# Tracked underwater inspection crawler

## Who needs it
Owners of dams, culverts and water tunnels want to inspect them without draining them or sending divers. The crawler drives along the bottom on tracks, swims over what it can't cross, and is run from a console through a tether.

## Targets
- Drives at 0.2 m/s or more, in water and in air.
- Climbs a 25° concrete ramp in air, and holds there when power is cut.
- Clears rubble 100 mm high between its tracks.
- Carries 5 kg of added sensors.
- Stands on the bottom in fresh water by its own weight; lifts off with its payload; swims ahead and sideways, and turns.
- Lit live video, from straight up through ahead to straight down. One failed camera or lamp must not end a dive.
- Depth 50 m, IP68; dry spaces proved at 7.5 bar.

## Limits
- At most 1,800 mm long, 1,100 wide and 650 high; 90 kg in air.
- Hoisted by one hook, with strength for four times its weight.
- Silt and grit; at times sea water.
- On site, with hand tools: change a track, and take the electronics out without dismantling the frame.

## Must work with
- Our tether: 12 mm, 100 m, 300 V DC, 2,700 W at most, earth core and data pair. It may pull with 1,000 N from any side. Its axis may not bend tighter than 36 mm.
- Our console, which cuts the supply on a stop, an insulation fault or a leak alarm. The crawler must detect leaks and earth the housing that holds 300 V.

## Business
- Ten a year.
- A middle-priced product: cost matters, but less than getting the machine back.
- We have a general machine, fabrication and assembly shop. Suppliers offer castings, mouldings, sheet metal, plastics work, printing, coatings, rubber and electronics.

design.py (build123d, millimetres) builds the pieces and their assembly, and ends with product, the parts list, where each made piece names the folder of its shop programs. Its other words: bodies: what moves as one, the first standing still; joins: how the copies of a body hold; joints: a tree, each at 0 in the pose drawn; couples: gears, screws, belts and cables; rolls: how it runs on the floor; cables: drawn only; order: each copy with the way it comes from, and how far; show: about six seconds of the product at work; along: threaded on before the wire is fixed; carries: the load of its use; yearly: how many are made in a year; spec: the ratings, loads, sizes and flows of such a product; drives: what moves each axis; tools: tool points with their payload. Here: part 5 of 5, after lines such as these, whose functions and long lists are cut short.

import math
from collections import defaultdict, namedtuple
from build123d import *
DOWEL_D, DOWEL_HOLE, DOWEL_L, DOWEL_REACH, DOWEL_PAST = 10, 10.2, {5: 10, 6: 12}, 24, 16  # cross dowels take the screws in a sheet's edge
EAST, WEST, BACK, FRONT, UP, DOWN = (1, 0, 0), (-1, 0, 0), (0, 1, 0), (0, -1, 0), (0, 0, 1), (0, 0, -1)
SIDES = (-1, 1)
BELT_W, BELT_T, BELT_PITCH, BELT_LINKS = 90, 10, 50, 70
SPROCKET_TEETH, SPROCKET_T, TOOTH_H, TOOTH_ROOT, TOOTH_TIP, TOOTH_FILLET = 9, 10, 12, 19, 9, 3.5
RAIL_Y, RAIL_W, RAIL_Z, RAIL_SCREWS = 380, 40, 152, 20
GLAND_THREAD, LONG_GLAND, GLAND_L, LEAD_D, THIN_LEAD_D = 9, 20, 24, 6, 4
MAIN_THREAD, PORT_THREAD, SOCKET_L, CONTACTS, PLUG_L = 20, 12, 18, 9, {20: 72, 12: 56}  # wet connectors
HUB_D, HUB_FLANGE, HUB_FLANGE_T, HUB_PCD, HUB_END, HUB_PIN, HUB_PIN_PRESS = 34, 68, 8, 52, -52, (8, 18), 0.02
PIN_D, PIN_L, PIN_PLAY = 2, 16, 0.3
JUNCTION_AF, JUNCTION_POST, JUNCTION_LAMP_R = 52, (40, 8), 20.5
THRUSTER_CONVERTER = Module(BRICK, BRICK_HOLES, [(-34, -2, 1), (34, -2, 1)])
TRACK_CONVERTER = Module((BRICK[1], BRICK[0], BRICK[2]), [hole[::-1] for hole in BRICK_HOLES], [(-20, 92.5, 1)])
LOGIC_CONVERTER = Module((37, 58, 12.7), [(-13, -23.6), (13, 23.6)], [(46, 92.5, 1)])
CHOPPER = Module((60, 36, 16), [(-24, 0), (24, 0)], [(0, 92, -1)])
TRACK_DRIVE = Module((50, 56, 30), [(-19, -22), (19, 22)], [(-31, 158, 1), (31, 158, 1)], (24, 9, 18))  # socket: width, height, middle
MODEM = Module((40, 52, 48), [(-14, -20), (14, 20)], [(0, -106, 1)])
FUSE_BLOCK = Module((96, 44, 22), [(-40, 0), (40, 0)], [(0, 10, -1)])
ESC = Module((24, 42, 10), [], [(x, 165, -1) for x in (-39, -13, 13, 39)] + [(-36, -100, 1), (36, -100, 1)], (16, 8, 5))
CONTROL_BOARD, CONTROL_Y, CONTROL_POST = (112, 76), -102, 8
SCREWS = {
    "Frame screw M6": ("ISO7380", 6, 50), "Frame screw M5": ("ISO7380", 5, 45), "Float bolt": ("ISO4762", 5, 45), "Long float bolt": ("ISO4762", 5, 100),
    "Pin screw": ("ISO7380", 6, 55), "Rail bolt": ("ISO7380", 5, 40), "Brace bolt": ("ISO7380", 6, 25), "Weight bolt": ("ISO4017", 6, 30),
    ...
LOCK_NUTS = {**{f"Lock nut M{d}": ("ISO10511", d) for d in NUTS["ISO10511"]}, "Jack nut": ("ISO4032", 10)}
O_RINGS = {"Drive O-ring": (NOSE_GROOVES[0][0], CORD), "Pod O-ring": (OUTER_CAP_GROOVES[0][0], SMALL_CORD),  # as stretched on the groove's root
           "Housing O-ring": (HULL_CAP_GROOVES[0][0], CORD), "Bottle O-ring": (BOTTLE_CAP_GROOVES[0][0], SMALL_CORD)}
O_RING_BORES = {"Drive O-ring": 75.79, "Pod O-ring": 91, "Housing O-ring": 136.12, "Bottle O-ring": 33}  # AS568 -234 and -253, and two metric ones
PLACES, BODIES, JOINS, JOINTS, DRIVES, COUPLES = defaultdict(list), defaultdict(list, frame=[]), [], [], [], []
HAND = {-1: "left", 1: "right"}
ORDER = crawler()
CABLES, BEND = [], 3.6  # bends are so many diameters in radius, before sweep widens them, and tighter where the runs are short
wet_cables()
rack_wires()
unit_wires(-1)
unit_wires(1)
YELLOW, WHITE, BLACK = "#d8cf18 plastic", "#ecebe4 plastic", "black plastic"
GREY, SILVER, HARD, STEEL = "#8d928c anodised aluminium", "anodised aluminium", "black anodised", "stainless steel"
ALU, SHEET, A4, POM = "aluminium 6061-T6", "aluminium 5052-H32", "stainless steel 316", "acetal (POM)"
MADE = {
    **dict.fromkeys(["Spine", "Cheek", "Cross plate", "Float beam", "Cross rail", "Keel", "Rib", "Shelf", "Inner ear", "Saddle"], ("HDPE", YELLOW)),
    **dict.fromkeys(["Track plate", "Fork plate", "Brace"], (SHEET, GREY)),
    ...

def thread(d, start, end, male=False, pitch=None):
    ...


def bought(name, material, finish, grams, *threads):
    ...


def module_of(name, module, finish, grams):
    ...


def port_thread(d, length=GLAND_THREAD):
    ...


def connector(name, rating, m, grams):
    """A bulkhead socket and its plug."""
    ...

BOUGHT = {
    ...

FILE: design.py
    "Long penetrator": bought("potted cable gland M10, long thread, for 6 cable, with face O-ring, 100 m", "aluminium", HARD, 14, port_thread(10, LONG_GLAND)),
    "Gap pad": bought("soft thermal gap pad 212 x 20 x 2.5 with sliding film, 5 W/mK", "silicone", "grey rubber", 30),
    "Earth tag": bought("crimp ring terminal M4, uninsulated, 0.5-1.5 mm2", "copper", "tin", 0.6),
    "Cable clip": bought("nylon P-clip 6 mm, 10 wide, M4", "PA6", BLACK, 0.8),
    "Lead clip": bought("nylon P-clip 4 mm, 10 wide, M4", "PA6", BLACK, 0.7),
    "Anode": bought("sacrificial disc anode 30 x 12, hole 5.5, aluminium-zinc-indium alloy", "aluminium", "aluminium", 23),
    "Nylon washer": {"bought": "NYLON M4", "material": "PA6", "finish": BLACK},
    "Drive pin": {"bought": f"ISO2338 {PIN_D}x{PIN_L}", "material": A4, "finish": STEEL},
    "Sprocket pin": {"bought": f"ISO2338 {HUB_PIN[0]}x{HUB_PIN[1]}", "material": A4, "finish": STEEL},
    **connector("Tether", "2 poles 600 V 15 A, leading earth and a data pair", MAIN_THREAD, (48, 50)),
    **connector("Thruster", "3 pins 20 A", PORT_THREAD, (16, 16)), **connector("Drive", "3 pins 10 A and 11 pins 1 A", PORT_THREAD, (16, 16)),
    **connector("Signal", "8 pins 2 A", PORT_THREAD, (16, 16)),
    "Vent plug": bought("vacuum test plug M20 with face O-ring", "aluminium", HARD, 24, port_thread(MAIN_THREAD)),
    "Test plug": bought("vacuum test plug M10 with face O-ring", "aluminium", HARD, 7, port_thread(10)),
    "Depth sensor": bought("depth sensor M12, 10 bar, 5 V, with face O-ring", A4, STEEL, 24, port_thread(PORT_THREAD)),
    "Leak probe": bought("water leak probe, two electrodes in a sponge tip, self-adhesive", "PA6", BLACK, 1),
    "Track converter": module_of("isolated DC-DC converter module, three-quarter brick, 300 V to 48 V, 800 W", TRACK_CONVERTER, BLACK, 180),
    "Thruster converter": module_of("isolated DC-DC converter module, three-quarter brick, 300 V to 16 V, 900 W", THRUSTER_CONVERTER, BLACK, 180),
    "Logic converter": module_of("isolated DC-DC converter module, quarter brick, 300 V to 16 V, 75 W", LOGIC_CONVERTER, BLACK, 70),
    "Brake chopper": module_of("shunt regulator module 48 V, clamps at 54 V, with resistor 100 W, 800 W peak", CHOPPER, "aluminium", 70),
    "Track drive": module_of("brushless servo drive module 48 V 10 A, with brake output, encoder input, auxiliary terminals and keyed socket",
                             TRACK_DRIVE, "blue anodised aluminium", 110),
    "Tether modem": module_of("tether modem module with 300 V terminals, 12 A fuse and video encoder", MODEM, "grey plastic", 110),
    "Fuse block": module_of("fuse block, two buses of 3 blade fuses 20 A, with signal terminals", FUSE_BLOCK, BLACK, 100),
    "Thruster controller": module_of("brushless speed controller module 16 V 30 A, reversing, current limit set to 16 A, with keyed socket", ESC,
                                     "blue plastic", 20),
    "Junction post": bought("hexagon standoff M3 x 40, male-female, stud 8, 5.5 across flats, brass", "brass", "brass", 8.5,
                            port_thread(3, JUNCTION_POST[1]), thread(3, (0, 0, JUNCTION_POST[0]), (0, 0, JUNCTION_POST[0] - 6))),
    "Board post": bought("hexagon standoff M3 x 8, male-female, 5.5 across flats, brass", "brass", "brass", 1.6, port_thread(3, 6),
                         thread(3, (0, 0, CONTROL_POST), (0, 0, CONTROL_POST - 6))),
    "Float washer": bought("penny washer M5, 25 x 1, stainless A4", A4, STEEL, 3.7),
    "Mount washer": bought("large washer ISO7093 M8, 24 x 2, stainless A4", A4, STEEL, 6.3),
    "Shaft washer": bought("heavy washer DIN6340 M8, 23 x 4, stainless A4", A4, STEEL, 11),
    "Toothed washer": bought("serrated lock washer DIN 6798 A M4, 4.3 x 8 x 0.5, stainless A4", A4, STEEL, 0.15),
    **{f"Washer M{d}": {"bought": f"ISO7089 M{d}", "material": A4, "finish": STEEL} for d in (4, 5, 6, 8)},
    **{f"Large washer M{d}": bought(f"large washer ISO7093 M{d}, {size}, stainless A4", A4, STEEL, grams)
       for d, size, grams in ((5, "15 x 1", 1.2), (6, "18 x 1.6", 2.8), (10, "30 x 2.5", 12))},
    **{f"Cross dowel M{d}": bought(f"cross dowel barrel nut M{d}, {DOWEL_D} x {DOWEL_L[d]}, slotted, stainless A4", A4, STEEL, grams,
                                   thread(d, (-DOWEL_D / 2, 0, 0), (DOWEL_D / 2, 0, 0))) for d, grams in ((5, 4.7), (6, 5.3))},
    **{name: {"bought": f"{standard} {'' if standard == 'TAPPING' else 'M'}{d}x{length}", "material": A4, "finish": STEEL}
       for name, (standard, d, length) in SCREWS.items()},
    "Seal screw": bought("button head sealing screw M4x6 with O-ring under the head", A4, STEEL, 1.1, port_thread(4, SCREWS["Seal screw"][2])),
    "Shaft screw": bought("hexagon screw ISO4017 M8x20 with locking patch DIN 267-28", A4, STEEL, 13, port_thread(8, SCREWS["Shaft screw"][2])),
    # They lie dry in the motor tube, and their clamp alone holds the gearbox against its torque.
    "Gearbox screw": {"bought": "{} M{}x{} 12.9".format(*SCREWS["Gearbox screw"]), "material": "steel", "finish": "blackened steel"},
    **{name: {"bought": f"{standard} M{d}", "material": A4, "finish": STEEL} for name, (standard, d) in LOCK_NUTS.items()},
    **{name: {"bought": f"ORING {O_RING_BORES[name]}x{cord}", "material": "rubber NBR", "finish": "black rubber"} for name, (_, cord) in O_RINGS.items()}}
THRUSTERS = [drive["joint"] for drive in DRIVES if "thruster" in drive["joint"]]
AHEAD_AND_DOWN = {name: -side * 1440 for side in SIDES for name in THRUSTERS if HAND[side] in name}  # opposite hands turn opposite ways

product = {
    "name": "Tracked underwater inspection crawler",
    "yearly": 10,
    "pieces": {**{name: {"folder": name.lower().replace(" ", "_"), "material": stock, "finish": finish} for name, (stock, finish) in MADE.items()}, **BOUGHT},
    "bodies": dict(BODIES),
    "joins": JOINS,
    "joints": JOINTS,
    "couples": COUPLES,
    "drives": DRIVES,
    "tools": [{"on": "Cross rail-2", "at": [0, 0, RAIL_Z], "payload_kg": 5}],  # added sensors are bolted to the middle rail, astride the spine
    "rolls": {"along": [0, -1, 0], "wheels": []},
    # Rails: the tether brings 300 V DC, 9 A at most, through the modem's fuse to four converters.
    #   Its earth core goes on to a screw of its own on each cap, on the tray and on the tube's lug, all inside the seals.
    #   48 V, 16 A: the two track drives; each has one cable to its motor (7 A at peak torque), brake, encoder and two leak probes.
    #     Downhill the brake chopper takes what they feed back: 75 W on a ramp of 25 degrees.
    #   16 V, 56 A, twice: each feeds one bus of the fuse block and the three thruster controllers of its side
    #     (7.5 A each at rated thrust, 16.8 A at peak, one cable a motor).
    #   16 V, 4.7 A, from its own converter: the control board (3 A), so that no thruster can pull down control, link or video.
    #   From the control board: 16 V 1 A to each lamp driver (own fuse, 1.5 A), which dims its pod's lamps and makes 5 V 1.5 A for servo and camera;
    #   16 V to the altimeter (own fuse, 0.25 A); 5 V for the logic, the modem and the depth sensor; RS-485 to the track drives;
    #   six leak inputs, for both ends of the housing, each track drive, and each pod with its lamp driver's bottle;
    #   six pulse lines by way of the fuse block.
    #   A pod's leak probe and its bottle's share one core of the leads, and return by the supply's ground.
    # Stop: the console's latching button opens the tether's contactor, all drives lose their supply and the spring brakes close.
    #   The console's insulation monitor and the leak alarm open it too.
    "cables": CABLES,
    "order": ORDER,
    "show": [
        {"light": True, "seconds": 0.5},
        {"move": {"left camera": 30, "right camera": 30}, "seconds": 1},
        {"move": {"left track": 360, "right track": 360, "roll": SPROCKET_TEETH * BELT_PITCH}, "seconds": 2.5, "steady": True},
        {"move": {"left camera": -45, "right camera": -45, **AHEAD_AND_DOWN}, "seconds": 2.5, "steady": True}],
    "carries": [{"on": ["Cross rail-2"], "newtons": 50}],
    "spec": {
        "grams": 72500,
        "size": [1630, 990, 558], "volts": 300, "watts": 2700, "ip": 68,
        "loads": [{"joint": "left track", "newton_metres": 60}, {"on": "Tether grip-1", "newtons": 1000, "way": list(FRONT)},
                  # 1.5 times 50 m of water, which presses from outside
                  {"in": "Housing tube-1", "bar": 7.5}, {"in": "Motor tube-1", "bar": 7.5}, {"in": "Pod tube-1", "bar": 7.5}]},
}
